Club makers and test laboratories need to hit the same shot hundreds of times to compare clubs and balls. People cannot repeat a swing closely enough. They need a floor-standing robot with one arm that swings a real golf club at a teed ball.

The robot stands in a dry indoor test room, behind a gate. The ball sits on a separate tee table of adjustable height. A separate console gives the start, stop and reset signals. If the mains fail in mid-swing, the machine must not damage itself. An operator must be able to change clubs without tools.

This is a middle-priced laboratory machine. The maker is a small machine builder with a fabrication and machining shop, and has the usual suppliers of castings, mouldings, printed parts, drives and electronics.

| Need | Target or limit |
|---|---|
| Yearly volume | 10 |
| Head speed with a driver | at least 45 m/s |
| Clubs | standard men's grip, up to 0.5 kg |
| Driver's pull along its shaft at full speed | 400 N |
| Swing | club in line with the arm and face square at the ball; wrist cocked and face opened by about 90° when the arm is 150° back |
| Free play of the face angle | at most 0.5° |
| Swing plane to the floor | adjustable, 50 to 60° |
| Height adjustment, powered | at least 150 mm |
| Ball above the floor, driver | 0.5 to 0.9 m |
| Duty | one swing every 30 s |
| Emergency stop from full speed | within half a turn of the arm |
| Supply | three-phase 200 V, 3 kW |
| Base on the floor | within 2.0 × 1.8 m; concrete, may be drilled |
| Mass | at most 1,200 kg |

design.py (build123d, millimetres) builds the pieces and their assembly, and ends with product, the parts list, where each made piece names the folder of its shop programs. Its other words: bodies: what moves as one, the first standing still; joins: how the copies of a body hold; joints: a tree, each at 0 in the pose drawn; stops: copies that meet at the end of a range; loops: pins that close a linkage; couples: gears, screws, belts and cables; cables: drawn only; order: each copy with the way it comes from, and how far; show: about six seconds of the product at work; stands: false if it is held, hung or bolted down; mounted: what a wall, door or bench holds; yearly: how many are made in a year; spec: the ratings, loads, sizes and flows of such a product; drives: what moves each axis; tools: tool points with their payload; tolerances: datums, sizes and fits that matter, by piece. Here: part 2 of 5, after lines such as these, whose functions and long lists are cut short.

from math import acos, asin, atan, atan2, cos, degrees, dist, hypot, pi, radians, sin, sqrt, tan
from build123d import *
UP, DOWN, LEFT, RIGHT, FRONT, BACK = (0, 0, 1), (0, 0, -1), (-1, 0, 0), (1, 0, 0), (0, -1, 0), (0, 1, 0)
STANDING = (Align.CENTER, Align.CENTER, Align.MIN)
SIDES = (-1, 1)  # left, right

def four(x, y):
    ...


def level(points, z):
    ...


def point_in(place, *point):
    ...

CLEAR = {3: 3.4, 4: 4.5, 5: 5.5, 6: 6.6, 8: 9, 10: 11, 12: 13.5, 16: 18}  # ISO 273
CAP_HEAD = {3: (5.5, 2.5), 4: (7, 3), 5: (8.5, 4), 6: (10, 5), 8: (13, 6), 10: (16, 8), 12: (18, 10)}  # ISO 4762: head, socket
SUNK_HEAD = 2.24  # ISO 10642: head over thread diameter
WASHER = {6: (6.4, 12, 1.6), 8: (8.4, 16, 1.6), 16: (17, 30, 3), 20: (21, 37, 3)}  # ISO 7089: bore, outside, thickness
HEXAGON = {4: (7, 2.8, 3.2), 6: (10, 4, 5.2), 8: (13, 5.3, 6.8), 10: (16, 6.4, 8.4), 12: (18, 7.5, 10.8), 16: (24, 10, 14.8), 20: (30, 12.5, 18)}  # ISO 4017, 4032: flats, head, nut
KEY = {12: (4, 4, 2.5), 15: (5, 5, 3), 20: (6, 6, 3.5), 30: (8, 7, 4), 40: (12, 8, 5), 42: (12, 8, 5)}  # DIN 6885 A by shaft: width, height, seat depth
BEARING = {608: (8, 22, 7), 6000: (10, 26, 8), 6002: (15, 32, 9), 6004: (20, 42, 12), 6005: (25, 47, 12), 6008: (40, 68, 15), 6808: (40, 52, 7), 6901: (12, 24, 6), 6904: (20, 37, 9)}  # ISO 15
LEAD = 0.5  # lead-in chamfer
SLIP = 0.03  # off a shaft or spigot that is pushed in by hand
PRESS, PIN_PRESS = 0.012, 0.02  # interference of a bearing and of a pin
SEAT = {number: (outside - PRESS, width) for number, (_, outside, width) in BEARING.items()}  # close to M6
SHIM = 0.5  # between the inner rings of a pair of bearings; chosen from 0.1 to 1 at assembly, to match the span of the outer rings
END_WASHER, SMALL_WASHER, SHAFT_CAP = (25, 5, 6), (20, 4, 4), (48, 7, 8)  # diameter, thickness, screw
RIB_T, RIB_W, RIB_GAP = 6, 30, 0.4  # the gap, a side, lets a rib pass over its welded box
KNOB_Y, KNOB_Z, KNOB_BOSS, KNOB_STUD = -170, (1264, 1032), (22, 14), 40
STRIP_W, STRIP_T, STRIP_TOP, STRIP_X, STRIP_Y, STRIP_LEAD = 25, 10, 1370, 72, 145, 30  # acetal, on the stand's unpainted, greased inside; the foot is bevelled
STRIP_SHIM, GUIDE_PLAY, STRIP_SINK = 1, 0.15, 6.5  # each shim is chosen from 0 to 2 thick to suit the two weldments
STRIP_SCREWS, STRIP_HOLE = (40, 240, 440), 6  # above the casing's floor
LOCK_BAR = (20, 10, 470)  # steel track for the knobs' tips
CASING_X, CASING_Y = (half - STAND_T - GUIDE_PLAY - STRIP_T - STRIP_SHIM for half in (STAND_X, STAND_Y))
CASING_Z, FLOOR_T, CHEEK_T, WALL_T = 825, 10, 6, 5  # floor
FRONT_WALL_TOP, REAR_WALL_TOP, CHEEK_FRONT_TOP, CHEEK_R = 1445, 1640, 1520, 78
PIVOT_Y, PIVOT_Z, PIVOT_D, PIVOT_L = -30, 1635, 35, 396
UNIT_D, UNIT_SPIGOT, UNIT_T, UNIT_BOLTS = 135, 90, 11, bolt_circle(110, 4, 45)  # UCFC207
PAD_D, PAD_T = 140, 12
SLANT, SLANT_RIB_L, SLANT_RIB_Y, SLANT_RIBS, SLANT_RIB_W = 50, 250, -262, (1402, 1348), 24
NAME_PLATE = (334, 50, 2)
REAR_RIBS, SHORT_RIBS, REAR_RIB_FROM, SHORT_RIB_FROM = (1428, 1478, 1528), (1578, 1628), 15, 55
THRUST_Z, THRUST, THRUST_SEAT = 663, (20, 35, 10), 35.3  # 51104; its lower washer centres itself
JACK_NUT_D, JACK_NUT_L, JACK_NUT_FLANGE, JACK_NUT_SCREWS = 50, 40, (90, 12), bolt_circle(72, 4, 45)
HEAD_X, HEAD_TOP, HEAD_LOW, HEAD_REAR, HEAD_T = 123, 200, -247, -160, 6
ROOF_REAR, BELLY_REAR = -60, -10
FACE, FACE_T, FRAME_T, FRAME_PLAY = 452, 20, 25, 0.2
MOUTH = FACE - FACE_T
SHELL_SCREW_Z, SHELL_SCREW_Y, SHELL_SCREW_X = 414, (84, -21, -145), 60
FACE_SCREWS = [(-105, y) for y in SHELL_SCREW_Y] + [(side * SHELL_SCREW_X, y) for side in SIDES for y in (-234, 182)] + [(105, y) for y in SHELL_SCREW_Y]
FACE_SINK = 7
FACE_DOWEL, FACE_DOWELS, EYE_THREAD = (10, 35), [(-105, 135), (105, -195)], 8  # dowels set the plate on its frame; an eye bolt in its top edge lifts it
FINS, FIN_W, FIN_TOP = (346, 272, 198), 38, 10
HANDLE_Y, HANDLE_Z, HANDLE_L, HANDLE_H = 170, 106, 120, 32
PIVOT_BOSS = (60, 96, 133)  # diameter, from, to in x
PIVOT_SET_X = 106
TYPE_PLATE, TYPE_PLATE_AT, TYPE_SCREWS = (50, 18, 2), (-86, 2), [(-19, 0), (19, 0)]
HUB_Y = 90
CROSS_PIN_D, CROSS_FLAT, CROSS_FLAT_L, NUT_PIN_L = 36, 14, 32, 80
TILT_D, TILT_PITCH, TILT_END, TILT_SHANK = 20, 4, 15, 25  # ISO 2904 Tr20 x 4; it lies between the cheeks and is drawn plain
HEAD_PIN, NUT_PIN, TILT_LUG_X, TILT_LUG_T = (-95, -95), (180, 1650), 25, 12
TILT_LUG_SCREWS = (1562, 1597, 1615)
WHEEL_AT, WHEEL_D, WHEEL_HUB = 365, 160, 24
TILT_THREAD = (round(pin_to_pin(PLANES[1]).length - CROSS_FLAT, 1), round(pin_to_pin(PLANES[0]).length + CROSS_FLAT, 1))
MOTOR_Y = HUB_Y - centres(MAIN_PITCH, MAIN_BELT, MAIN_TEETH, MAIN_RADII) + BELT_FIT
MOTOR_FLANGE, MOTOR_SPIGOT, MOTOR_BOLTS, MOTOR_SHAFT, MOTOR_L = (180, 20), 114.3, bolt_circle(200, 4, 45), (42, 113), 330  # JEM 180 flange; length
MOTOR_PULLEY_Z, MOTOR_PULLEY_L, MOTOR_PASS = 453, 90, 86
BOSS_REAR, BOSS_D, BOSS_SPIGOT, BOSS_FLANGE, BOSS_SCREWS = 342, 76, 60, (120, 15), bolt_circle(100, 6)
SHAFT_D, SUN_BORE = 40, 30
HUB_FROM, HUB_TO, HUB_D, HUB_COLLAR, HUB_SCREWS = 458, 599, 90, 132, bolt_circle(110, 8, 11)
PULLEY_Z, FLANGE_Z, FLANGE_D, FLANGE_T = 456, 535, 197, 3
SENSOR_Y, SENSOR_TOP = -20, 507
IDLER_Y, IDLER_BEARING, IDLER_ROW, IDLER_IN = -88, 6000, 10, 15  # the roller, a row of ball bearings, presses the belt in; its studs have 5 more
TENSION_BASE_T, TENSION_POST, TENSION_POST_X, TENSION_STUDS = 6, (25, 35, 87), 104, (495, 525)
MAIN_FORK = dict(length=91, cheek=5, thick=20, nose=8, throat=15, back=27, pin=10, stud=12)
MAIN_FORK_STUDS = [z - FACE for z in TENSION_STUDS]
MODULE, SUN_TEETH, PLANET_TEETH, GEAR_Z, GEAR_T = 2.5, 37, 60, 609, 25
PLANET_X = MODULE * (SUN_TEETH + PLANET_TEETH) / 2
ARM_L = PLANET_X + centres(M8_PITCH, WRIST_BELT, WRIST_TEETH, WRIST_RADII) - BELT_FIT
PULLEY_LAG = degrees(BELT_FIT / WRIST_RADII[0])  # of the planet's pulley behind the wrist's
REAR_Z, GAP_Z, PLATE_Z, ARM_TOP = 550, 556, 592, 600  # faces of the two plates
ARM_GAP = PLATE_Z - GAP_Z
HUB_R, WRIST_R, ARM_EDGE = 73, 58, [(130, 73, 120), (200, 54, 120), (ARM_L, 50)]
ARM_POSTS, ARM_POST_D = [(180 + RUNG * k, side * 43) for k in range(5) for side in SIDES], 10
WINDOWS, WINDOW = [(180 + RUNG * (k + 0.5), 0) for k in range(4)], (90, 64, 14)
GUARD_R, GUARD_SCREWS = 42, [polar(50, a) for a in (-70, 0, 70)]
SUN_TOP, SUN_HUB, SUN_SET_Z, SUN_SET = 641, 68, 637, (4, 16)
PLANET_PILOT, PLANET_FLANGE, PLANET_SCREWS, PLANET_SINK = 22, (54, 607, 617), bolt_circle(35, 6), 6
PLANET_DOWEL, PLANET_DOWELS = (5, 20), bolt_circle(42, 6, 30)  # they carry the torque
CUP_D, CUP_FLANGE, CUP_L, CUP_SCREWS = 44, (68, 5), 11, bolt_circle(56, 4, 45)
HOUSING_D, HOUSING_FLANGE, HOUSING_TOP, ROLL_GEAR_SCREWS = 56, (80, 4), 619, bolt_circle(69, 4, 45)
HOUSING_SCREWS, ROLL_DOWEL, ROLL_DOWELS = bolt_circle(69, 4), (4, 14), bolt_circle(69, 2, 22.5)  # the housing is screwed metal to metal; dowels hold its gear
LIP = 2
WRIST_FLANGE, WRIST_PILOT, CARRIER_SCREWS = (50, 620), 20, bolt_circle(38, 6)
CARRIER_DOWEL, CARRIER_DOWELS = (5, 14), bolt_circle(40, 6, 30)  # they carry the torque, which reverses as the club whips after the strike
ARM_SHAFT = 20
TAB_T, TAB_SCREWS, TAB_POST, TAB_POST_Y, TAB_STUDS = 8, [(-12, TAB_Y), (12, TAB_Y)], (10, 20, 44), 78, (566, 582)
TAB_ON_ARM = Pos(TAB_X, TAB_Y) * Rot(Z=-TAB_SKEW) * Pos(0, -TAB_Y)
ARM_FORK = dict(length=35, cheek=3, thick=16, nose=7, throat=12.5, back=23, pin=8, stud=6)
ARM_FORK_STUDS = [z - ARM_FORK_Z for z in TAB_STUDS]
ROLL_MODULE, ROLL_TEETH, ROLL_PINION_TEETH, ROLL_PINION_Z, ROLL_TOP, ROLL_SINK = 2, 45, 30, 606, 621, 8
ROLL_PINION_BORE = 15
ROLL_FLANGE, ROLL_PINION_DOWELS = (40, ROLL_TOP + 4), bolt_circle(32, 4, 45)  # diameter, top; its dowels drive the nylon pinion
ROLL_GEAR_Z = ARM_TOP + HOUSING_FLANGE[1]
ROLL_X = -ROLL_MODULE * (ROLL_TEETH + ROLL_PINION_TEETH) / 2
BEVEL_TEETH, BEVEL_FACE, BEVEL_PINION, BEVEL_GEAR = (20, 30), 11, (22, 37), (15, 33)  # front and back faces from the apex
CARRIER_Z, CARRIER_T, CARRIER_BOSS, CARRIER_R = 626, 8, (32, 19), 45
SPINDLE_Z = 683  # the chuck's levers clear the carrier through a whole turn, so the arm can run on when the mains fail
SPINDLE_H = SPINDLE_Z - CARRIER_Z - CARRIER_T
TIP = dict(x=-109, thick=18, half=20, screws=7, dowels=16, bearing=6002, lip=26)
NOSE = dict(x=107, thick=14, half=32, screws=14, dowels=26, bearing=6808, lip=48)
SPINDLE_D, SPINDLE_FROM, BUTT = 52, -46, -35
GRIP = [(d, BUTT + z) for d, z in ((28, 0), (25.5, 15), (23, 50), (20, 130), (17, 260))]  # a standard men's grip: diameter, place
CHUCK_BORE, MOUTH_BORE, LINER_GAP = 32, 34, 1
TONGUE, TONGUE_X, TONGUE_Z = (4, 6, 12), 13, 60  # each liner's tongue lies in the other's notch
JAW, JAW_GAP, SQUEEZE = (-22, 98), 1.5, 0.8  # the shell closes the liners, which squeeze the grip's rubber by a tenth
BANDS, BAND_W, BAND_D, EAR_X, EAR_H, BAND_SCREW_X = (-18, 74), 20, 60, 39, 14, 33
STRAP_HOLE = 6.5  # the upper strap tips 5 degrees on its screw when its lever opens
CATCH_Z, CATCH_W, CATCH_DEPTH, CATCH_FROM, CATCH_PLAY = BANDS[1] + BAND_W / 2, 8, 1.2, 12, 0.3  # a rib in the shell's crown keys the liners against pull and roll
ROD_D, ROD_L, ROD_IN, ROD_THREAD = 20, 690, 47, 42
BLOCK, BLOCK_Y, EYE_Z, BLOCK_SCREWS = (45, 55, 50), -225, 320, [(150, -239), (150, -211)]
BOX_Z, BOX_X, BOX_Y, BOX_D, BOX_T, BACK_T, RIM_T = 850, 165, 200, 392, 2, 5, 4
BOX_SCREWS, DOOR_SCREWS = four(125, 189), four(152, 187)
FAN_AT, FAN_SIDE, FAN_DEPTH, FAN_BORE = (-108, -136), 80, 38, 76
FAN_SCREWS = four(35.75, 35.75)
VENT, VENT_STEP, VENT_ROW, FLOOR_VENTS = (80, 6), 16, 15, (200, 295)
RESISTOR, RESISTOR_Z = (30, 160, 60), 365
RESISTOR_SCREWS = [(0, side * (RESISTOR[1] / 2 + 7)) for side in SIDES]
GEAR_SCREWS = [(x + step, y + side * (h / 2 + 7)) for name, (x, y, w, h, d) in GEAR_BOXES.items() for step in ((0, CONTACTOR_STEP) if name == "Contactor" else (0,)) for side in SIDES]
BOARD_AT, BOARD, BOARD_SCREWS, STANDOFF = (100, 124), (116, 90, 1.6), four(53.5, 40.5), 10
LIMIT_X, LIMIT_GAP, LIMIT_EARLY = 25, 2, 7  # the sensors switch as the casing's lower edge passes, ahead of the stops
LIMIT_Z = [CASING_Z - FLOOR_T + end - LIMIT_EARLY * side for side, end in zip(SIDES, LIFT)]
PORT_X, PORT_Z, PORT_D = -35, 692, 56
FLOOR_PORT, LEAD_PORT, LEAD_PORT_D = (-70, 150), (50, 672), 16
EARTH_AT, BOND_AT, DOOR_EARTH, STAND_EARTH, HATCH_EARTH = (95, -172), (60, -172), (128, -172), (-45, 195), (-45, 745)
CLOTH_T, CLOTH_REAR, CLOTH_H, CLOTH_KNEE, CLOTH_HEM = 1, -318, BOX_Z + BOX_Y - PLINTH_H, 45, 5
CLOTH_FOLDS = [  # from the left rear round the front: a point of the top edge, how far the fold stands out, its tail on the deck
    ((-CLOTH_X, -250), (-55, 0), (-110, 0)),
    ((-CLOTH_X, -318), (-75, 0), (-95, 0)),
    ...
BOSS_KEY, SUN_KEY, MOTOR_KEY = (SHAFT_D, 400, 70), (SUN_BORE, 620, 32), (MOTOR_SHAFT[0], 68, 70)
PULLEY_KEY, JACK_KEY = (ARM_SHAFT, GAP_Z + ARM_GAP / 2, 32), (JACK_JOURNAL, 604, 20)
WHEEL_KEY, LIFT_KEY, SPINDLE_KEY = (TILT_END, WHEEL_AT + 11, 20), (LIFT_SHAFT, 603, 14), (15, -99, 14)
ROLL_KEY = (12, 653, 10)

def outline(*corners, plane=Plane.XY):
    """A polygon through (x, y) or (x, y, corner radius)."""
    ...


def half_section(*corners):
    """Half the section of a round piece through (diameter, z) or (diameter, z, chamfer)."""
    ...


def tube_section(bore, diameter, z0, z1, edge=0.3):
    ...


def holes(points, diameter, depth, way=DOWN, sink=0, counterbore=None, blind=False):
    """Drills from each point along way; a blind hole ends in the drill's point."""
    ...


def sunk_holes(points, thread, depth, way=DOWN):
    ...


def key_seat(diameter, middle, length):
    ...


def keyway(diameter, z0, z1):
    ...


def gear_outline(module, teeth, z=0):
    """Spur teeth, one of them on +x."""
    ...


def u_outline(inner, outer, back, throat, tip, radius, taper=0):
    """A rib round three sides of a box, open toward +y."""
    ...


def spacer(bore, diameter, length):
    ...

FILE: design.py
def make_pivot_pad():
    with BuildPart() as pad:
        revolve(tube_section(UNIT_SPIGOT, PAD_D, 0, PAD_T, LEAD), Axis.Z)
        holes(level(UNIT_BOLTS, PAD_T), 12, PAD_T)
    return pad.part


def casing_wall(top):
    with BuildPart() as wall:
        Box(2 * (CASING_X - CHEEK_T), top - CASING_Z, WALL_T, align=(Align.CENTER, Align.MIN, Align.MIN))
        holes([(side * STRIP_X, z, WALL_T) for side in SIDES for z in STRIP_SCREWS], 5, WALL_T)
    return wall.part


def make_casing_front():
    """One half of the front, which has a seam up its middle."""
    with BuildPart() as half:
        add(casing_wall(FRONT_WALL_TOP))
        split(bisect_by=Plane.YZ)
    return half.part


def make_casing_rear():
    with BuildPart() as wall:
        add(casing_wall(REAR_WALL_TOP))
        holes([(side * (TILT_LUG_X + TILT_LUG_T / 2), z - CASING_Z, WALL_T) for side in SIDES for z in TILT_LUG_SCREWS], CLEAR[6], WALL_T)
    return wall.part


def make_casing_floor():
    with BuildPart() as floor:
        Box(2 * CASING_X, 2 * CASING_Y, FLOOR_T, align=STANDING)
        holes([(0, 0, FLOOR_T)], JACK_NUT_D + 2, FLOOR_T)  # it passes the screw's cap; the nut centres itself on the screw before it is bolted up
        holes(level(JACK_NUT_SCREWS, FLOOR_T), CLEAR[8], FLOOR_T)
        holes([(*FLOOR_PORT, FLOOR_T)], PORT_D, FLOOR_T)
    return floor.part


def make_guide_strip():
    """It slides on its -y face."""
    length, lead = STRIP_TOP - CASING_Z, STRIP_T * tan(radians(STRIP_LEAD))
    with BuildPart() as strip:
        with BuildSketch(Plane.YZ):
            add(outline((-STRIP_T, lead), (0, 0), (0, length), (-STRIP_T, length)))
        extrude(amount=STRIP_W / 2, both=True)
        holes([(0, -STRIP_T, z) for z in STRIP_SCREWS], STRIP_HOLE, STRIP_T, BACK, counterbore=(10, STRIP_SINK))
    return strip.part


def make_strip_shim():
    with BuildPart() as shim:
        Box(STRIP_W, STRIP_TOP - CASING_Z, STRIP_SHIM, align=(Align.CENTER, Align.MIN, Align.MIN))
        holes([(0, z, STRIP_SHIM) for z in STRIP_SCREWS], STRIP_HOLE, STRIP_SHIM)
    return shim.part


def make_lock_bar():
    with BuildPart() as bar:
        Box(*LOCK_BAR, align=STANDING)
    return bar.part


def make_name_plate():
    with BuildPart() as plate:
        with BuildSketch():
            RectangleRounded(*NAME_PLATE[:2], 3, align=(Align.CENTER, Align.MIN))
        extrude(amount=NAME_PLATE[2])
    return plate.part


def make_slant_rib():
    throat = round((-CASING_Y - SLANT_RIB_Y - RIB_T * sin(radians(SLANT))) / cos(radians(SLANT)) - 1)
    with BuildPart() as rib:
        extrude(u_outline(CASING_X + RIB_GAP, CASING_X + SLANT_RIB_W, 0, throat, SLANT_RIB_L, 18, 8), amount=RIB_T, dir=UP)
    return rib.part


def rear_rib(start):
    with BuildPart() as rib:
        extrude(u_outline(CASING_X + RIB_GAP, CASING_X + RIB_W, -CASING_Y - RIB_W, -CASING_Y, -start, 18, 8), amount=RIB_T, dir=UP)
    return rib.part


def make_rear_rib():
    return rear_rib(REAR_RIB_FROM)


def make_short_rear_rib():
    return rear_rib(SHORT_RIB_FROM)


def make_tilt_lug():
    wall = CASING_Y - WALL_T - NUT_PIN[0]
    with BuildPart() as lug:
        extrude(outline((wall, -100), (wall, 30, 28), (-30, 30, 28), (-30, -20, 28), (wall - 18, -100)), amount=TILT_LUG_T, dir=UP)
        holes([(0, 0, TILT_LUG_T)], CROSS_PIN_D + 0.3, TILT_LUG_T)
        holes([(wall, z - NUT_PIN[1], TILT_LUG_T / 2) for z in TILT_LUG_SCREWS], 6, 15, LEFT, blind=True)
    return lug.part


# ---- Tilt screw

def cross_pin(length, hole):
    """A round pin with two flats, between which the tilt screw passes."""
    with BuildPart() as pin:
        revolve(half_section((0, -length / 2), (CROSS_PIN_D, -length / 2, 1), (CROSS_PIN_D, length / 2, 1), (0, length / 2)), Axis.Z)
        with Locations(*[(side * (CROSS_FLAT + 5), 0) for side in SIDES]):
            Box(10, CROSS_PIN_D, CROSS_FLAT_L, mode=Mode.SUBTRACT)
        holes([(CROSS_FLAT, 0, 0)], hole, 2 * CROSS_FLAT, LEFT)
    return pin.part


def make_head_cross_pin():
    """The casing's cheeks keep it in, and with it the screw and the nut pin."""
    return cross_pin(2 * PIVOT_BOSS[2], TILT_END + 0.1)


def make_tilt_nut_pin():
    return cross_pin(NUT_PIN_L, TILT_D)


def make_tilt_screw():
    (start, end), play, top = TILT_THREAD, 0.2, WHEEL_AT + WHEEL_HUB - 1
    with BuildPart() as screw:
        revolve(half_section((0, -CROSS_FLAT - play), (TILT_END, -CROSS_FLAT - play, LEAD), (TILT_END, CROSS_FLAT), (TILT_SHANK, CROSS_FLAT, LEAD), (TILT_SHANK, start, LEAD),
                             (TILT_END, start), (TILT_END, start + 2 * TILT_PITCH), (TILT_D, start + 2 * TILT_PITCH), (TILT_D, end, 0.8), (TILT_END, end), (TILT_END, top, LEAD), (0, top)), Axis.Z)
        key_seat(*WHEEL_KEY)
        holes([(0, 0, -CROSS_FLAT - play)], END_WASHER[2], 16, UP, blind=True)
        holes([(0, 0, top)], END_WASHER[2], 16, blind=True)
    return screw.part


def make_tilt_stop_sleeve():
    return spacer(TILT_END + 0.2, TILT_SHANK, WHEEL_AT - TILT_THREAD[1])


# ---- Head

def make_head_side():
    """Its x is the head's y, its y the head's z."""
    with BuildPart() as side:
        extrude(outline((HEAD_LOW, HEAD_REAR, 150), (HEAD_TOP, HEAD_REAR, 10), (HEAD_TOP, MOUTH), (HEAD_LOW, MOUTH)), amount=HEAD_T, dir=UP)
        holes([(0, 0, HEAD_T)], PIVOT_BOSS[0] + 0.3, HEAD_T)
        holes([(*HEAD_PIN, HEAD_T)], CROSS_PIN_D + 0.3, HEAD_T)
        holes([(y, SHELL_SCREW_Z, HEAD_T) for y in SHELL_SCREW_Y], CLEAR[6], HEAD_T)
        holes([(HANDLE_Y, HANDLE_Z + end * HANDLE_L / 2, HEAD_T) for end in SIDES], CLEAR[6], HEAD_T)
    return side.part


def head_plate(rear):
    inner = HEAD_X - HEAD_T
    with BuildPart() as plate:
        extrude(outline((-inner, rear), (inner, rear), (inner, MOUTH), (-inner, MOUTH)), amount=HEAD_T, dir=UP)
        holes([(side * SHELL_SCREW_X, SHELL_SCREW_Z, HEAD_T) for side in SIDES], CLEAR[6], HEAD_T)
    return plate.part


def make_head_roof():
    return head_plate(ROOF_REAR)


def make_head_belly():
    return head_plate(BELLY_REAR)


def fin_outline():
    return u_outline(HEAD_X + RIB_GAP, HEAD_X + FIN_W, HEAD_LOW - FIN_W, HEAD_LOW, FIN_TOP, 30, 8)


def make_head_fin():
    with BuildPart() as fin:
        extrude(fin_outline(), amount=RIB_T, dir=UP)
    return fin.part


def make_front_fin():
    with BuildPart() as fin:
        extrude(fin_outline(), amount=RIB_T, dir=UP)
        holes([(side * x, y, RIB_T) for side in SIDES for x, y in BLOCK_SCREWS], CLEAR[8], RIB_T)
    return fin.part


def make_pivot_boss():
    d, start, end = PIVOT_BOSS
    with BuildPart() as boss:
        revolve(tube_section(PIVOT_D + 0.2, d, start, end, 1), Axis.Z)
        holes([(d / 2, 0, PIVOT_SET_X)], 10, d / 4, LEFT)
    return boss.part


def make_pivot_shaft():
    with BuildPart() as shaft:
        revolve(half_section((0, -PIVOT_L / 2), (PIVOT_D, -PIVOT_L / 2, 1), (PIVOT_D, PIVOT_L / 2, 1), (0, PIVOT_L / 2)), Axis.Z)
    return shaft.part


def make_front_frame():
    """Joins the front plate to the head's walls"""
    x, top, low, z = HEAD_X - HEAD_T - FRAME_PLAY, HEAD_TOP - HEAD_T - FRAME_PLAY, HEAD_LOW + HEAD_T + FRAME_PLAY, SHELL_SCREW_Z - MOUTH + FRAME_T
    inner = MOTOR_FLANGE[0] / 2 + 1.5
    with BuildPart() as frame:
        extrude(outline((-x, low, 18), (x, low, 18), (x, top, 18), (-x, top, 18)), amount=FRAME_T, dir=UP)
        extrude(outline((-inner, MOTOR_Y - inner, 15), (inner, MOTOR_Y - inner, 15), (inner, top - 25, 15), (-inner, top - 25, 15)), amount=FRAME_T, dir=UP, mode=Mode.SUBTRACT)
        holes(level(FACE_SCREWS, FRAME_T), 6, 11, blind=True)
        holes(level(FACE_DOWELS, FRAME_T), FACE_DOWEL[0], FRAME_T)
        for side in SIDES:
            holes([(side * x, y, z) for y in SHELL_SCREW_Y], 6, 15, (-side, 0, 0), blind=True)
            holes([(side * SHELL_SCREW_X, top, z)], 6, 15, FRONT, blind=True)
            holes([(side * SHELL_SCREW_X, low, z)], 6, 15, BACK)
    return frame.part


def make_front_plate():
    with BuildPart() as plate:
        extrude(outline((-HEAD_X, HEAD_LOW, 25), (HEAD_X, HEAD_LOW, 25), (HEAD_X, HEAD_TOP, 25), (-HEAD_X, HEAD_TOP, 25)), amount=FACE_T, dir=UP)
        holes([(0, HUB_Y, 0)], BOSS_SPIGOT, FACE_T, UP, sink=BOSS_SPIGOT + 2 * LEAD)
        holes([(x, y + HUB_Y, 0) for x, y in BOSS_SCREWS], 8, FACE_T, UP)
        holes([(0, MOTOR_Y, 0)], MOTOR_PASS, FACE_T, UP, counterbore=(MOTOR_SPIGOT, 5))
        holes([(x, y + MOTOR_Y, 0) for x, y in MOTOR_BOLTS], 12, FACE_T, UP)
        holes([(0, SENSOR_Y, 0)], 18, FACE_T, UP)
        holes(level(FACE_SCREWS, FACE_T), CLEAR[6], FACE_T, counterbore=(11, FACE_SINK))
        holes(level(FACE_DOWELS, 0), FACE_DOWEL[0], 13, UP, sink=FACE_DOWEL[0] + 2 * LEAD, blind=True)
        holes([(0, HEAD_TOP, FACE_T / 2)], EYE_THREAD, 22, FRONT, blind=True)
        holes([(TYPE_PLATE_AT[0] + x, TYPE_PLATE_AT[1], FACE_T) for x, _ in TYPE_SCREWS], 4, 10, blind=True)
    return plate.part


def make_type_plate():
    with BuildPart() as plate:
        with BuildSketch():
            RectangleRounded(*TYPE_PLATE[:2], 3)
        extrude(amount=TYPE_PLATE[2])
        holes(level(TYPE_SCREWS, TYPE_PLATE[2]), CLEAR[4], TYPE_PLATE[2])
    return plate.part


def make_brace_block():
    """Drawn from the head's side wall, about the eye's bolt."""
    top = FINS[0] - EYE_Z
    with BuildPart() as block:
        with Locations((0, 0, top)):
            Box(*BLOCK, align=(Align.MIN, Align.CENTER, Align.MAX))
        holes([(BLOCK[0], 0, 0)], 20, BLOCK[0], LEFT)
        holes([(x - HEAD_X, y - BLOCK_Y, top) for x, y in BLOCK_SCREWS], 8, 15, blind=True)
    return block.part


def make_brace_rod():
    with BuildPart() as rod:
        revolve(half_section((0, 0), (ROD_D, 0, 1.2), (ROD_D, ROD_L, 1), (0, ROD_L)), Axis.Z)
    return rod.part


# ---- Main shaft and hub; z as in the head

def make_shaft_boss():
    flange, thick = BOSS_FLANGE
    with BuildPart() as boss:
        revolve(half_section((SHAFT_D, BOSS_REAR, LEAD), (BOSS_D, BOSS_REAR, 3), (BOSS_D, MOUTH - thick), (flange, MOUTH - thick, LEAD), (flange, MOUTH, LEAD),
                             (BOSS_SPIGOT - SLIP, MOUTH), (BOSS_SPIGOT - SLIP, FACE, LEAD), (SHAFT_D, FACE, LEAD)), Axis.Z)
        keyway(SHAFT_D, BOSS_REAR, FACE)
        holes([(y, -x, MOUTH) for x, y in BOSS_SCREWS], CLEAR[8], thick)
    return boss.part


def make_fixed_shaft():
    low, top = BOSS_REAR + 1, SUN_TOP - 1
    with BuildPart() as shaft:
        revolve(half_section((0, low), (SHAFT_D - SLIP, low, 1), (SHAFT_D - SLIP, FACE), (47, FACE, LEAD), (47, HUB_FROM, LEAD), (SHAFT_D, HUB_FROM), (SHAFT_D, HUB_TO - 1, LEAD),
                             (SUN_BORE - SLIP, HUB_TO - 1), (SUN_BORE - SLIP, top, 1), (0, top)), Axis.Z)
        key_seat(*BOSS_KEY)
        key_seat(*SUN_KEY)
        holes([(0, 0, low)], SHAFT_CAP[2], 20, UP, blind=True)
        holes([(0, 0, top)], SHAFT_CAP[2], 20, blind=True)
    return shaft.part


def make_sun_gear():
    with BuildPart() as gear:
        extrude(gear_outline(MODULE, SUN_TEETH, GEAR_Z), amount=GEAR_T, dir=UP)
        revolve(half_section((0, HUB_TO), (47, HUB_TO, LEAD), (47, GEAR_Z), (SUN_HUB, GEAR_Z), (SUN_HUB, SUN_TOP, 1.5), (0, SUN_TOP)), Axis.Z)
        holes([(0, 0, HUB_TO)], SUN_BORE, SUN_TOP - HUB_TO, UP, sink=SUN_BORE + 2 * LEAD)
        keyway(SUN_BORE, HUB_TO, SUN_TOP)
        holes([(0, -SUN_HUB / 2, SUN_SET_Z)], SUN_SET[0], SUN_HUB / 2, BACK)
    return gear.part


def make_hub():
    (seat, width), d = SEAT[6008], HUB_D - 3 * SLIP
    with BuildPart() as hub:
        revolve(half_section((seat, HUB_FROM, LEAD), (d, HUB_FROM, 1), (d, GAP_Z), (HUB_COLLAR, GAP_Z, LEAD), (HUB_COLLAR, PLATE_Z, LEAD), (d, PLATE_Z), (d, HUB_TO, LEAD),
                             (seat, HUB_TO, LEAD), (seat, HUB_TO - width), (62, HUB_TO - width), (62, HUB_FROM + width), (seat, HUB_FROM + width)), Axis.Z)
        holes(level(HUB_SCREWS, PLATE_Z), CLEAR[8], ARM_GAP)
    return hub.part


def make_hub_sleeve():
    return spacer(SHAFT_D + 0.5, 47, HUB_TO - HUB_FROM - 2 * BEARING[6008][2] - SHIM)


def make_hub_ring():
    with BuildPart() as ring:
        revolve(tube_section(HUB_D, HUB_COLLAR, FLANGE_Z + FLANGE_T, REAR_Z, LEAD), Axis.Z)
        holes(level(HUB_SCREWS, REAR_Z), CLEAR[8], REAR_Z - FLANGE_Z)
    return ring.part


def make_pulley_flange():
    with BuildPart() as flange:
        with BuildSketch():
            Circle(FLANGE_D / 2)
            with Locations((FLANGE_D / 2, 0)):
                RectangleRounded(40, 24, 4)  # flag for the home sensor, under the arm
        extrude(amount=FLANGE_T)
        holes([(0, 0, FLANGE_T)], HUB_D + 0.4, FLANGE_T)
        holes(level(HUB_SCREWS, FLANGE_T), CLEAR[8], FLANGE_T)
    return flange.part


# ---- Belt tensioners: two studs through a post carry a fork with a roller

def make_tensioner_base():
    with BuildPart() as base:
        extrude(outline((58, -116, 5), (113, -168, 8), (133, -108, 5), (133, -68, 5), (112, 4, 8), (64, -58, 5)), amount=TENSION_BASE_T, dir=UP)
        with BuildSketch():  # the fork slides on the front plate, in this notch
            with Locations((TENSION_POST_X - 8, IDLER_Y)):
                RectangleRounded(60, MAIN_FORK["thick"] + 1, 2, align=(Align.MAX, Align.CENTER))
        extrude(amount=TENSION_BASE_T, mode=Mode.SUBTRACT)
        holes(level(FACE_SCREWS[-2:], TENSION_BASE_T), CLEAR[6], TENSION_BASE_T)
    return base.part


def stud_post(size, heights, thread):
    with BuildPart() as post:
        Box(*size, align=(Align.MIN, Align.CENTER, Align.MIN))
        holes([(0, 0, z) for z in heights], CLEAR[thread], size[0], RIGHT)
    return post.part


def make_tensioner_post():
    return stud_post(TENSION_POST, [z - TENSION_BASE_T for z in MAIN_FORK_STUDS], MAIN_FORK["stud"])


def make_arm_tensioner_post():
    return stud_post(TAB_POST, [z - ARM_TOP + TAB_POST[2] for z in TAB_STUDS], ARM_FORK["stud"])


def make_arm_tensioner_tab():
    tip = TAB_POST_Y + TAB_POST[0]
    with BuildPart() as tab:
        extrude(outline((-24, 34, 5), (24, 34, 5), (TAB_POST[1] / 2 + 1, tip, 1), (-TAB_POST[1] / 2 - 1, tip, 1)), amount=TAB_T, dir=UP)
        sunk_holes(level(TAB_SCREWS, TAB_T), 5, TAB_T)
    return tab.part


def fork(studs, length, cheek, thick, nose, throat, back, pin, stud):
    """Drawn about the roller's pin, open toward -x."""
    with BuildPart() as part:
        extrude(outline((-nose, 0), (back, 0), (back, length), (-nose, length), (-nose, length - cheek), (throat, length - cheek, 1), (throat, cheek, 1), (-nose, cheek), plane=Plane.XZ), amount=thick / 2, both=True)
        holes([(0, 0, length)], pin, length)
        holes([(back, 0, z) for z in studs], stud, back - throat, LEFT)
    return part.part


def make_tensioner_fork():
    return fork(MAIN_FORK_STUDS, **MAIN_FORK)


def make_arm_tensioner_fork():
    return fork(ARM_FORK_STUDS, **ARM_FORK)


# ---- Arm

def arm_outline():
    edges = [(0, HUB_R), *ARM_EDGE]
    with BuildSketch() as sketch:
        add(outline(*[(c[0], -c[1], *c[2:]) for c in edges], *reversed(edges)))
        Circle(HUB_R)
        with Locations((ARM_L, 0)):
            Circle(WRIST_R)
        fillet([v for v in sketch.vertices() if ARM_L - WRIST_R < v.X < ARM_L - 1], 40)
        with Locations(*WINDOWS):
            RectangleRounded(*WINDOW, mode=Mode.SUBTRACT)
    return sketch.sketch


def shifted(points, x):
    return [(px + x, py) for px, py in points]


ARM_SCREWS = ARM_POSTS + shifted(GUARD_SCREWS, ARM_L)


def make_arm_front_plate():
    thick = ARM_TOP - PLATE_Z
    with BuildPart() as plate:
        extrude(arm_outline(), amount=thick, dir=UP)
        for x, bore in ((0, HUB_D), (PLANET_X, CUP_D), (ARM_L, HOUSING_D)):
            holes([(x, 0, thick)], bore, thick, sink=bore + 2 * LEAD)
        holes(level(HUB_SCREWS, thick), CLEAR[8], thick)
        holes(level(shifted(CUP_SCREWS, PLANET_X) + shifted(ROLL_GEAR_SCREWS + HOUSING_SCREWS, ARM_L), thick), 4, thick)
        holes([point_in(TAB_ON_ARM, x, y, thick) for x, y in TAB_SCREWS], 5, thick)
        sunk_holes(level(ARM_SCREWS, thick), 5, thick)
    return plate.part


def make_arm_rear_plate():
    thick = GAP_Z - REAR_Z
    with BuildPart() as plate:
        extrude(arm_outline(), amount=thick, dir=UP)
        for x, bore in ((0, HUB_D), (PLANET_X, CUP_D), (ARM_L, CUP_D)):
            holes([(x, 0, 0)], bore, thick, UP, sink=bore + 2 * LEAD)
        holes(level(HUB_SCREWS, thick), CLEAR[8], thick)
        holes(level(shifted(CUP_SCREWS, PLANET_X) + shifted(CUP_SCREWS, ARM_L), thick), 4, thick)
        sunk_holes(level(ARM_SCREWS, 0), 5, thick, UP)
    return plate.part


def make_arm_post():
    with BuildPart() as post:
        revolve(half_section((0, 0), (ARM_POST_D, 0, 0.3), (ARM_POST_D, ARM_GAP, 0.3), (0, ARM_GAP)), Axis.Z)
        holes([(0, 0, 0)], 5, 14, UP, blind=True)
        holes([(0, 0, ARM_GAP)], 5, 14, blind=True)
    return post.part


def make_wrist_guard():
    with BuildPart() as guard:
        with BuildSketch():
            Circle(WRIST_R - 1)
            Circle(GUARD_R, mode=Mode.SUBTRACT)
            Rectangle(WRIST_R, 2 * WRIST_R, align=(Align.MIN, Align.CENTER), mode=Mode.INTERSECT)
        extrude(amount=ARM_GAP)
        holes(level(GUARD_SCREWS, ARM_GAP), 5, 14, blind=True)
        holes(level(GUARD_SCREWS, 0), 5, 14, UP, blind=True)
    return guard.part


def make_bearing_cup():
    """The flange's seat is z = 0; the bearing goes in from below, against the lip."""
    (flange, thick), (seat, width) = CUP_FLANGE, SEAT[6904]
    low = thick - CUP_L
    with BuildPart() as cup:
        revolve(half_section((seat, low, LEAD), (CUP_D - SLIP, low, LEAD), (CUP_D - SLIP, 0), (flange, 0), (flange, thick, LEAD), (33, thick, LEAD), (33, low + width), (seat, low + width)), Axis.Z)
        sunk_holes(level(CUP_SCREWS, thick), 4, thick)
    return cup.part


def make_wrist_housing():
    (flange, thick), seat, d = HOUSING_FLANGE, SEAT[6005][0], HOUSING_D - SLIP
    with BuildPart() as housing:
        revolve(half_section((seat, PLATE_Z + 1, LEAD), (d, PLATE_Z + 1, LEAD), (d, ARM_TOP), (flange, ARM_TOP), (flange, ARM_TOP + thick), (d, ARM_TOP + thick), (d, HOUSING_TOP, LEAD),
                             (42, HOUSING_TOP, LEAD), (42, HOUSING_TOP - LIP), (seat, HOUSING_TOP - LIP)), Axis.Z)
        holes(level(ROLL_GEAR_SCREWS, ARM_TOP), CLEAR[4], thick, UP)
        sunk_holes(level(HOUSING_SCREWS, ARM_TOP + thick), 4, thick)
        holes(level(ROLL_DOWELS, ARM_TOP), ROLL_DOWEL[0], thick, UP)
    return housing.part


ARM_WASHER_Z = GAP_Z - BEARING[6904][2]
ARM_SHAFT_END = ARM_WASHER_Z + 2 * SHIM


def make_planet_shaft():
    (flange, low, high), shoulder, top = PLANET_FLANGE, ARM_TOP + CUP_FLANGE[1] - LIP, GEAR_Z + GEAR_T
    with BuildPart() as shaft:
        revolve(half_section((0, ARM_SHAFT_END), (ARM_SHAFT, ARM_SHAFT_END, LEAD), (ARM_SHAFT, shoulder), (25, shoulder), (25, low), (flange, low, LEAD), (flange, high, LEAD),
                             (PLANET_PILOT - SLIP, high), (PLANET_PILOT - SLIP, top, 1), (0, top)), Axis.Z)
        key_seat(*PULLEY_KEY)
        with Locations(Rot(Z=PULLEY_LAG)):
            holes(level(PLANET_SCREWS, high), 4, high - low)
            holes(level(PLANET_DOWELS, high), PLANET_DOWEL[0], high - low)
        holes([(0, 0, top)], 10, 14, blind=True)  # thread for a puller
        holes([(0, 0, ARM_SHAFT_END)], END_WASHER[2], 16, UP, blind=True)
    return shaft.part


def make_planet_gear():
    with BuildPart() as gear:
        extrude(gear_outline(MODULE, PLANET_TEETH), amount=GEAR_T, dir=UP)
        holes([(0, 0, 0)], PLANET_PILOT, GEAR_T, UP, counterbore=(PLANET_FLANGE[0] + 1, PLANET_FLANGE[2] - GEAR_Z))
        holes(level(PLANET_SCREWS, GEAR_T), CLEAR[4], GEAR_T, counterbore=(7.5, PLANET_SINK))
        holes(level(PLANET_DOWELS, PLANET_FLANGE[2] - GEAR_Z), PLANET_DOWEL[0], 12, UP, blind=True)
    return gear.part


def make_planet_spacer():
    return spacer(ARM_SHAFT + 0.2, 25, ARM_TOP + CUP_FLANGE[1] - CUP_L - PLATE_Z)


def make_wrist_shaft():
    (flange, low), journal, top = WRIST_FLANGE, BEARING[6005][0], CARRIER_Z + CARRIER_T - 1
    with BuildPart() as shaft:
        revolve(half_section((0, ARM_SHAFT_END), (ARM_SHAFT, ARM_SHAFT_END, LEAD), (ARM_SHAFT, PLATE_Z + 1), (journal, PLATE_Z + 1, LEAD), (journal, HOUSING_TOP - LIP), (31, HOUSING_TOP - LIP),
                             (31, low), (flange, low, LEAD), (flange, CARRIER_Z, LEAD), (WRIST_PILOT - SLIP, CARRIER_Z), (WRIST_PILOT - SLIP, top, LEAD), (0, top)), Axis.Z)
        key_seat(*PULLEY_KEY)
        holes(level(CARRIER_SCREWS, CARRIER_Z), 5, CARRIER_Z - low)
        holes(level(CARRIER_DOWELS, CARRIER_Z), CARRIER_DOWEL[0], CARRIER_Z - low)
        holes([(0, 0, ARM_SHAFT_END)], END_WASHER[2], 16, UP, blind=True)
    return shaft.part


def make_wrist_spacer():
    return spacer(BEARING[6005][0] + 0.2, 31, HOUSING_TOP - LIP - BEARING[6005][2] - PLATE_Z)


def make_roll_gear():
    thick = ROLL_TOP - ROLL_GEAR_Z
    with BuildPart() as gear:
        extrude(gear_outline(ROLL_MODULE, ROLL_TEETH), amount=thick, dir=UP)
        holes([(0, 0, 0)], HOUSING_D, thick, UP, sink=HOUSING_D + 2 * LEAD)
        holes(level(ROLL_GEAR_SCREWS, thick), CLEAR[4], thick, counterbore=(7.5, ROLL_SINK))
        holes(level(ROLL_DOWELS, thick), ROLL_DOWEL[0], thick)
    return gear.part


# ---- Club carrier

def bracket_points(bracket, way, name):
    return [(bracket["x"] + way * (bracket["thick"] - 9), side * bracket[name]) for side in SIDES]


BRACKET_SCREWS = bracket_points(TIP, -1, "screws") + bracket_points(NOSE, 1, "screws")
BRACKET_DOWELS = bracket_points(TIP, -1, "dowels") + bracket_points(NOSE, 1, "dowels")

def make_carrier():
    tail, nose, (boss, height) = TIP["x"] - TIP["thick"], NOSE["x"] + NOSE["thick"], CARRIER_BOSS
    with BuildPart() as carrier:
        with BuildSketch() as plan:
            add(outline((tail, -TIP["half"]), (0, -38), (nose, -NOSE["half"]), (nose, NOSE["half"]), (0, 38), (tail, TIP["half"])))
            Circle(CARRIER_R)
            fillet([v for v in plan.vertices() if 1 < abs(v.X) < CARRIER_R], 30)
        extrude(amount=CARRIER_T, dir=UP)
        with Locations((ROLL_X, 0)):
            Cylinder(boss / 2, height, align=STANDING)
        holes([(ROLL_X, 0, height)], 21, height, counterbore=(SEAT[6901][0], 2 * BEARING[6901][2]))
        holes([(0, 0, CARRIER_T)], WRIST_PILOT, CARRIER_T)
        sunk_holes(level(CARRIER_SCREWS, CARRIER_T), 5, CARRIER_T)
        holes(level(CARRIER_DOWELS, CARRIER_T), CARRIER_DOWEL[0], CARRIER_T)
        sunk_holes(level(BRACKET_SCREWS, 0), 5, CARRIER_T, UP)
        holes(level(BRACKET_DOWELS, CARRIER_T), 4, CARRIER_T)
    return carrier.part


def bracket(sizes, corner):
    """Drawn about the spindle's axis; the bearing goes in at z = 0."""
    half, thick, (seat, width) = sizes["half"], sizes["thick"], SEAT[sizes["bearing"]]
    with BuildPart() as block:
        extrude(outline((-half, -SPINDLE_H), (half, -SPINDLE_H), (half, half, corner), (-half, half, corner)), amount=thick, dir=UP)
        holes([(0, 0, 0)], sizes["lip"], thick, UP, counterbore=(seat, width))
        holes([(side * sizes["screws"], -SPINDLE_H, thick - 9) for side in SIDES], 5, 14, BACK, blind=True)
        holes([(side * sizes["dowels"], -SPINDLE_H, thick - 9) for side in SIDES], 4, 10, BACK, blind=True)
    return block.part


def make_tip_bracket():
    return bracket(TIP, 3)


def make_nose_bracket():
    return bracket(NOSE, NOSE["half"] - 1)


def make_roll_shaft():
    low, top, seat = ROLL_PINION_Z, SPINDLE_Z - BEVEL_PINION[0] - LEAD, CARRIER_Z + CARRIER_BOSS[1] - 2 * BEARING[6901][2]
    with BuildPart() as shaft:
        revolve(half_section((0, low), (ROLL_PINION_BORE, low, LEAD), (ROLL_PINION_BORE, ROLL_TOP), (ROLL_FLANGE[0], ROLL_TOP, LEAD), (*ROLL_FLANGE, LEAD), (19, ROLL_FLANGE[1]),
                             (19, seat - 2, LEAD), (15.5, seat - 2), (15.5, seat), (12, seat), (12, top, LEAD), (0, top)), Axis.Z)
        key_seat(*ROLL_KEY)
        holes(level(ROLL_PINION_DOWELS, ROLL_TOP), ROLL_DOWEL[0], ROLL_FLANGE[1] - ROLL_TOP, UP)
        holes([(0, 0, low)], SMALL_WASHER[2], 11, UP, blind=True)
        holes([(0, 0, top)], SMALL_WASHER[2], 11, blind=True)
    return shaft.part


def make_roll_pinion():
    thick = ROLL_TOP - ROLL_PINION_Z
    with BuildPart() as gear:
        extrude(gear_outline(ROLL_MODULE, ROLL_PINION_TEETH), amount=thick, dir=UP)
        holes([(0, 0, thick)], ROLL_PINION_BORE, thick, sink=ROLL_PINION_BORE + 2 * LEAD)
        holes(level(ROLL_PINION_DOWELS, thick), ROLL_DOWEL[0], 11, blind=True)
    return gear.part


def make_spindle():
    tip, shoulder, mouth = TIP["x"] - BEARING[6002][2] + LEAD, ROLL_X - BEVEL_GEAR[0], NOSE["x"] + NOSE["thick"]
    journal = BEARING[NOSE["bearing"]][0] + PRESS
    with BuildPart() as spindle:
        revolve(half_section((0, tip), (15, tip, LEAD), (15, shoulder), (22, shoulder), (22, SPINDLE_FROM), (SPINDLE_D, SPINDLE_FROM, 4), (SPINDLE_D, NOSE["x"] - 2, LEAD),
                             (43, NOSE["x"] - 2), (43, NOSE["x"]), (journal, NOSE["x"]), (journal, mouth, LEAD), (MOUTH_BORE, mouth, 1), (MOUTH_BORE, JAW[1] - 1), (CHUCK_BORE, JAW[1] - 3),
                             (CHUCK_BORE, BUTT), (0, BUTT)), Axis.Z)
        with Locations((0, 0, JAW[0])):
            Box(SPINDLE_D, SPINDLE_D, JAW[1] - JAW[0], align=(Align.CENTER, Align.MIN, Align.MIN), mode=Mode.SUBTRACT)  # window for the jaw
        key_seat(*SPINDLE_KEY)
        holes([(0, 0, tip)], SMALL_WASHER[2], 11, UP, blind=True)
    return spindle.part


def make_chuck_shell():
    start, end, rib, near, far = JAW[0] + 0.2, JAW[1] - 0.2, CHUCK_BORE - 2 * CATCH_DEPTH, CATCH_Z - CATCH_W / 2, CATCH_Z + CATCH_W / 2
    with BuildPart() as shell:
        revolve(half_section((CHUCK_BORE, start, 0.3), (SPINDLE_D, start, 0.3), (SPINDLE_D, end, 0.3), (CHUCK_BORE, end, 0.3), (CHUCK_BORE, far), (rib, far), (rib, near), (CHUCK_BORE, near)), Axis.Z)
        split(bisect_by=Plane(origin=(0, JAW_GAP, 0), z_dir=BACK))
        with Locations((0, 0, CATCH_Z)):
            Box(2 * SPINDLE_D, 2 * CATCH_FROM, CATCH_W + 2, mode=Mode.SUBTRACT)  # leaves the rib in the crown only
    return shell.part


def make_grip_liner():
    bore = [(d - SQUEEZE, z) for d, z in GRIP[1:-1]]
    with BuildPart() as liner:
        revolve(half_section(*bore, (CHUCK_BORE, bore[-1][1], 1), (CHUCK_BORE, bore[0][1], 1)), Axis.Z)
        split(bisect_by=Plane(origin=(0, LINER_GAP, 0), z_dir=BACK))
        with BuildSketch(Plane.XY.offset(CATCH_Z)):  # pocket for the shell's rib
            with Locations((0, CATCH_FROM - CATCH_PLAY)):
                Rectangle(CHUCK_BORE, CHUCK_BORE, align=(Align.CENTER, Align.MIN))
            Circle(CHUCK_BORE / 2 - CATCH_DEPTH - CATCH_PLAY, mode=Mode.SUBTRACT)
        extrude(amount=CATCH_W / 2 + CATCH_PLAY, both=True, mode=Mode.SUBTRACT)
        with Locations((TONGUE_X, 0, TONGUE_Z)):
            Box(*TONGUE)
        with Locations((-TONGUE_X, 0, TONGUE_Z)):
            Box(3 * TONGUE[0], TONGUE[1] + 4 * LINER_GAP, TONGUE[2] + 0.4, mode=Mode.SUBTRACT)
    return liner.part


def strap(hole):
    """Half a band with two ears."""
    with BuildPart() as half:
        with BuildSketch() as section:
            Circle(BAND_D / 2)
            RectangleRounded(2 * EAR_X, 2 * EAR_H, 1)
            fillet([v for v in section.vertices() if abs(v.X) < BAND_D / 2 - 1], 4.5)
            Circle(SPINDLE_D / 2, mode=Mode.SUBTRACT)
            with Locations((0, JAW_GAP)):
                Rectangle(2 * EAR_X, BAND_D, align=(Align.CENTER, Align.MIN), mode=Mode.INTERSECT)
        extrude(amount=BAND_W)
        holes([(side * BAND_SCREW_X, JAW_GAP, BAND_W / 2) for side in SIDES], hole, EAR_H - JAW_GAP, BACK)
    return half.part


def make_upper_strap():
    return strap(STRAP_HOLE)


def make_lower_strap():
    return strap(5)


# ---- Front box and its cloth

def make_box_back():
    with BuildPart() as back:
        with BuildSketch():
            RectangleRounded(2 * BOX_X, 2 * BOX_Y, 2 * BOX_T)
        extrude(amount=BACK_T)
        holes(level(BOX_SCREWS, BACK_T), 5.8, BACK_T)
        holes([(PORT_X, PORT_Z - BOX_Z, BACK_T)], PORT_D, BACK_T)
        holes([(LIMIT_X, z - BOX_Z, BACK_T) for z in LIMIT_Z], 28, BACK_T)
        holes(level([*GEAR_SCREWS, EARTH_AT, BOND_AT], BACK_T), 4, BACK_T)
        with Locations(FAN_AT):
            holes([(0, 0, BACK_T)], FAN_BORE, BACK_T)
            holes(level(FAN_SCREWS, BACK_T), 4, BACK_T)
        holes([(BOARD_AT[0] + x, BOARD_AT[1] + y, BACK_T) for x, y in BOARD_SCREWS], 3, BACK_T)
    return back.part


def make_box_wall():
    """Top and one side in one bend."""
    x, y, t = BOX_X, BOX_Y, BOX_T
    with BuildPart() as wall:
        extrude(outline((-x, y), (x, y, 2 * t), (x, t - y), (x - t, t - y), (x - t, y - t, t), (-x, y - t)), amount=BOX_D - BACK_T - RIM_T, dir=UP)
    return wall.part


def make_box_floor():
    """The wall turned half round, with the air's outlet."""
    with BuildPart() as floor:
        add(make_box_wall(), rotation=(0, 0, 180))
        with BuildSketch(Plane.XZ.offset(BOX_Y)):
            with Locations(*[(0, z - BACK_T) for z in FLOOR_VENTS]):
                with GridLocations(VENT_STEP, 0, VENT_ROW, 1):
                    SlotOverall(*VENT, rotation=90)
        extrude(amount=-BOX_T, mode=Mode.SUBTRACT)
        holes([(x, -BOX_Y, RESISTOR_Z - BACK_T) for _, x in RESISTOR_SCREWS], CLEAR[4], BOX_T, BACK)
    return floor.part


def make_box_rim():
    with BuildPart() as rim:
        with BuildSketch():
            RectangleRounded(2 * BOX_X, 2 * BOX_Y, 2 * BOX_T)
            RectangleRounded(2 * BOX_X - 12, 2 * BOX_Y - 12, 2, mode=Mode.SUBTRACT)
            with Locations(*DOOR_SCREWS):
                RectangleRounded(20, 20, 2)
        extrude(amount=RIM_T)
        holes(level(DOOR_SCREWS, RIM_T), 4, RIM_T)
    return rim.part


def make_box_door():
    with BuildPart() as door:
        with BuildSketch():
            RectangleRounded(2 * BOX_X, 2 * BOX_Y, 2 * BOX_T)
            with GridLocations(VENT_STEP, 240, VENT_ROW, 2):
                SlotOverall(*VENT, rotation=90, mode=Mode.SUBTRACT)  # vents
        extrude(amount=BOX_T)
        holes(level([*DOOR_SCREWS, DOOR_EARTH], BOX_T), CLEAR[4], BOX_T)
    return door.part


def make_relay_board():
    with BuildPart() as board:
        Box(*BOARD, align=STANDING)
        holes(level(BOARD_SCREWS, BOARD[2]), 3.2, BOARD[2])
    return board.part


def drape(grow):
    """The body over which the cloth hangs, grow larger all round; its top is z = 0."""
    tops, run = [Vector(fold[0]) for fold in CLOTH_FOLDS], [0]
    for a, b in zip(tops, tops[1:]):
        run.append(run[-1] + sqrt((b - a).length))
    knees = [top + (*fold[1], CLOTH_KNEE - CLOTH_H) for top, fold in zip(tops, CLOTH_FOLDS)]
    hems = [top + Vector(fold[1]) * 1.2 + (*fold[2], -CLOTH_H) for top, fold in zip(tops, CLOTH_FOLDS)]
    rings = []
    for points in (tops, knees, [hem + (0, 0, CLOTH_HEM) for hem in hems], hems):
        guide = Edge.make_spline(points, parameters=run)
        edge = Edge.make_spline([p + (guide.tangent_at(p).cross(Vector(UP)) + UP) * grow for p in points], parameters=run)
        rings.append(Wire([edge, Edge.make_line(edge @ 1, edge @ 0)]))
    return Solid.make_loft(rings, ruled=True)


def make_dust_cloth():
    with BuildPart() as cloth:
        add(drape(CLOTH_T))
        add(drape(0), mode=Mode.SUBTRACT)
        split(bisect_by=Plane(origin=(0, CLOTH_REAR, 0), z_dir=FRONT))
    return cloth.part


# ---- Bought parts

def hexagon(flats, z):
    with BuildSketch(Plane.XY.offset(z)) as sketch:
        RegularPolygon(flats / 2, 6, major_radius=False)
    return sketch.sketch


def make_cap_screw(d, length):
    head, socket = CAP_HEAD[d]
    with BuildPart() as screw:
        revolve(half_section((0, -length), (d, -length, 0.4), (d, 0), (head, 0), (head, d, d / 10), (0, d)), Axis.Z)
        extrude(hexagon(socket, d), amount=-0.55 * d, mode=Mode.SUBTRACT)
    return screw.part


def make_sunk_screw(d, length):
    with BuildPart() as screw:
        revolve(half_section((0, -length), (d, -length, 0.4), (d, d * (1 - SUNK_HEAD) / 2), (SUNK_HEAD * d, 0), (0, 0)), Axis.Z)
        extrude(hexagon(0.625 * d, 0), amount=-0.44 * d, mode=Mode.SUBTRACT)
    return screw.part


def make_set_screw(d, length):
    with BuildPart() as screw:
        revolve(half_section((0, -length), (d, -length, 0.6), (d, 0), (0, 0)), Axis.Z)
        extrude(hexagon(d / 2, 0), amount=-d / 2, mode=Mode.SUBTRACT)
    return screw.part


def make_stud(d, length):
    with BuildPart() as stud:
        revolve(half_section((0, -length), (d, -length, 0.6), (d, 0, 0.6), (0, 0)), Axis.Z)
    return stud.part


def make_hex_bolt(d, length):
    flats, height, _ = HEXAGON[d]
    with BuildPart() as bolt:
        extrude(hexagon(flats, -length), amount=length + height)
        revolve(half_section((0, -length), (d, -length, 0.6), (d, 0), (1.2 * flats, 0), (1.2 * flats, height - 0.08 * flats), (0.95 * flats, height), (0, height)), Axis.Z, mode=Mode.INTERSECT)
    return bolt.part


def make_nut(d, flats=None, height=None):
    flats, height = flats or HEXAGON[d][0], height or HEXAGON[d][2]
    with BuildPart() as nut:
        extrude(hexagon(flats, 0), amount=height)
        revolve(half_section((d, 0), (0.95 * flats, 0), (1.2 * flats, 0.07 * flats), (1.2 * flats, height - 0.07 * flats), (0.95 * flats, height), (d, height)), Axis.Z, mode=Mode.INTERSECT)
    return nut.part


def make_washer(d):
    with BuildPart() as washer:
        Cylinder(WASHER[d][1] / 2, WASHER[d][2], align=STANDING)
        Hole(WASHER[d][0] / 2)
    return washer.part


def make_shim(shaft, outside):
    with BuildPart() as shim:
        Cylinder(outside / 2, SHIM, align=STANDING)
        Hole(shaft / 2 + 0.05)
    return shim.part


def make_flange_bolt():
    """DIN 6921 M6 x 10"""
    with BuildPart() as bolt:
        extrude(hexagon(10, 0), amount=6.6)
        revolve(half_section((0, -10), (6, -10, 0.6), (6, 0), (14.2, 0), (14.2, 1.1), (9, 2.4), (0, 2.4)), Axis.Z)
    return bolt.part


def make_pin(d, length):
    with BuildPart() as pin:
        revolve(half_section((0, 0), (d, 0, 0.4), (d, length, 0.4), (0, length)), Axis.Z)
    return pin.part


def make_key(diameter, middle, length):
    with BuildPart() as key:
        with BuildSketch():
            SlotOverall(length, KEY[diameter][0])
        extrude(amount=KEY[diameter][1])
    return key.part


def make_bearing(number):
    """The inner ring, and the outer ring with balls and seals."""
    bore, outside, width = BEARING[number]
    race = bore + 0.32 * (outside - bore)
    return spacer(bore, race, width), spacer(race + 0.1, outside, width)


def make_thrust_washers():
    bore, outside, height = THRUST
    return spacer(bore + 1, outside, height / 2), spacer(bore, outside - 0.5, height / 2)


UNIT_RACE, UNIT_SET_Z = 48, 36


def make_flange_unit():
    with BuildPart() as unit:
        revolve(half_section((72, -8), (UNIT_SPIGOT - 0.05, -8, 1), (UNIT_SPIGOT - 0.05, 0), (UNIT_D, 0), (UNIT_D, UNIT_T, 2), (88, UNIT_T), (84, 28, 3), (70, 28), (70, 24), (UNIT_RACE + 0.1, 24), (UNIT_RACE + 0.1, 4), (72, 4)), Axis.Z)
        with PolarLocations(52, 4):
            with Locations((0, 0, UNIT_T)):
                Box(22, 26, 7, align=STANDING)  # webs between the bolts
        holes(level(UNIT_BOLTS, UNIT_T), 14, UNIT_T)
    return unit.part


def make_flange_unit_ring():
    with BuildPart() as ring:
        revolve(tube_section(PIVOT_D, UNIT_RACE, -1, 42, LEAD), Axis.Z)
        holes([(UNIT_RACE / 2, 0, UNIT_SET_Z)], 8, 10, LEFT)
    return ring.part


def make_levelling_foot():
    with BuildPart() as foot:
        revolve(half_section((0, 0), (80, 0), (80, 4), (32, 6), (20, 6), (20, 70, 1), (0, 70)), Axis.Z)
        extrude(hexagon(24, 6), amount=6)
    return foot.part


def make_star_knob():
    with BuildPart() as knob:
        with BuildSketch(Plane.XY.offset(17)) as star:
            Circle(25)
            with PolarLocations(28, 7):
                Circle(7.5, mode=Mode.SUBTRACT)
            fillet(star.vertices(), 3)
        extrude(amount=15)
        chamfer(knob.faces().sort_by(Axis.Z)[-1].edges(), 1.5)
        revolve(half_section((0, -KNOB_STUD), (10, -KNOB_STUD, 0.9), (10, 0), (19, 0), (22, 17), (0, 17)), Axis.Z)
    return knob.part


def make_handle():
    with BuildPart() as handle:
        with BuildLine(Plane.XZ):
            FilletPolyline((-HANDLE_L / 2, 0), (-HANDLE_L / 2, HANDLE_H), (HANDLE_L / 2, HANDLE_H), (HANDLE_L / 2, 0), radius=12)
        with BuildSketch():
            with Locations((-HANDLE_L / 2, 0)):
                Circle(5)
        sweep()
        with Locations(*[(end * HANDLE_L / 2, 0) for end in SIDES]):
            Cylinder(8, 3, align=STANDING)
        holes([(end * HANDLE_L / 2, 0, 0) for end in SIDES], 6, 14, UP)
    return handle.part


def make_handwheel():
    with BuildPart() as wheel:
        Cylinder(17, WHEEL_HUB, align=STANDING)
        with Locations((0, 0, WHEEL_HUB - 6)):
            with PolarLocations(WHEEL_D / 4, 3, 60):
                Box(WHEEL_D / 2 - 22, 14, 8)
        revolve(outline(*[(WHEEL_D / 2 - 9 + x, WHEEL_HUB - 6 + z, 8) for x, z in four(9, 9)], plane=Plane.XZ), Axis.Z)
        holes([(0, 0, WHEEL_HUB)], TILT_END, WHEEL_HUB)
        keyway(TILT_END, 0, WHEEL_HUB)
    return wheel.part


MOTOR_PLUGS, PLUG_D, PLUG_L = [(-50, -40), (-50, 10)], (24, 14), 36  # power with brake, encoder; on the rear face


def make_servomotor():
    side, thick = MOTOR_FLANGE
    with BuildPart() as motor:
        with BuildSketch():
            RectangleRounded(side, side, 20)
        extrude(amount=-thick)
        revolve(half_section((0, 3.2), (MOTOR_SPIGOT - SLIP, 3.2, LEAD), (MOTOR_SPIGOT - SLIP, 0), (176, 0), (176, 80 - MOTOR_L, 4), (166, 80 - MOTOR_L), (166, -MOTOR_L, 3), (0, -MOTOR_L)), Axis.Z)
        holes(level(MOTOR_BOLTS, 0), CLEAR[12], thick)
        holes([(0, 0, 3.2)], 45.1, 60)
        for point, d in zip(level(MOTOR_PLUGS, -MOTOR_L), PLUG_D):
            holes([point], d, 10, UP)  # sockets
    return motor.part


def make_servomotor_shaft():
    d, length = MOTOR_SHAFT
    with BuildPart() as shaft:
        revolve(half_section((0, -56.7), (45, -56.7), (45, MOTOR_PULLEY_Z - MOUTH), (d, MOTOR_PULLEY_Z - MOUTH), (d, length, 1), (0, length)), Axis.Z)
        key_seat(*MOTOR_KEY)
    return shaft.part
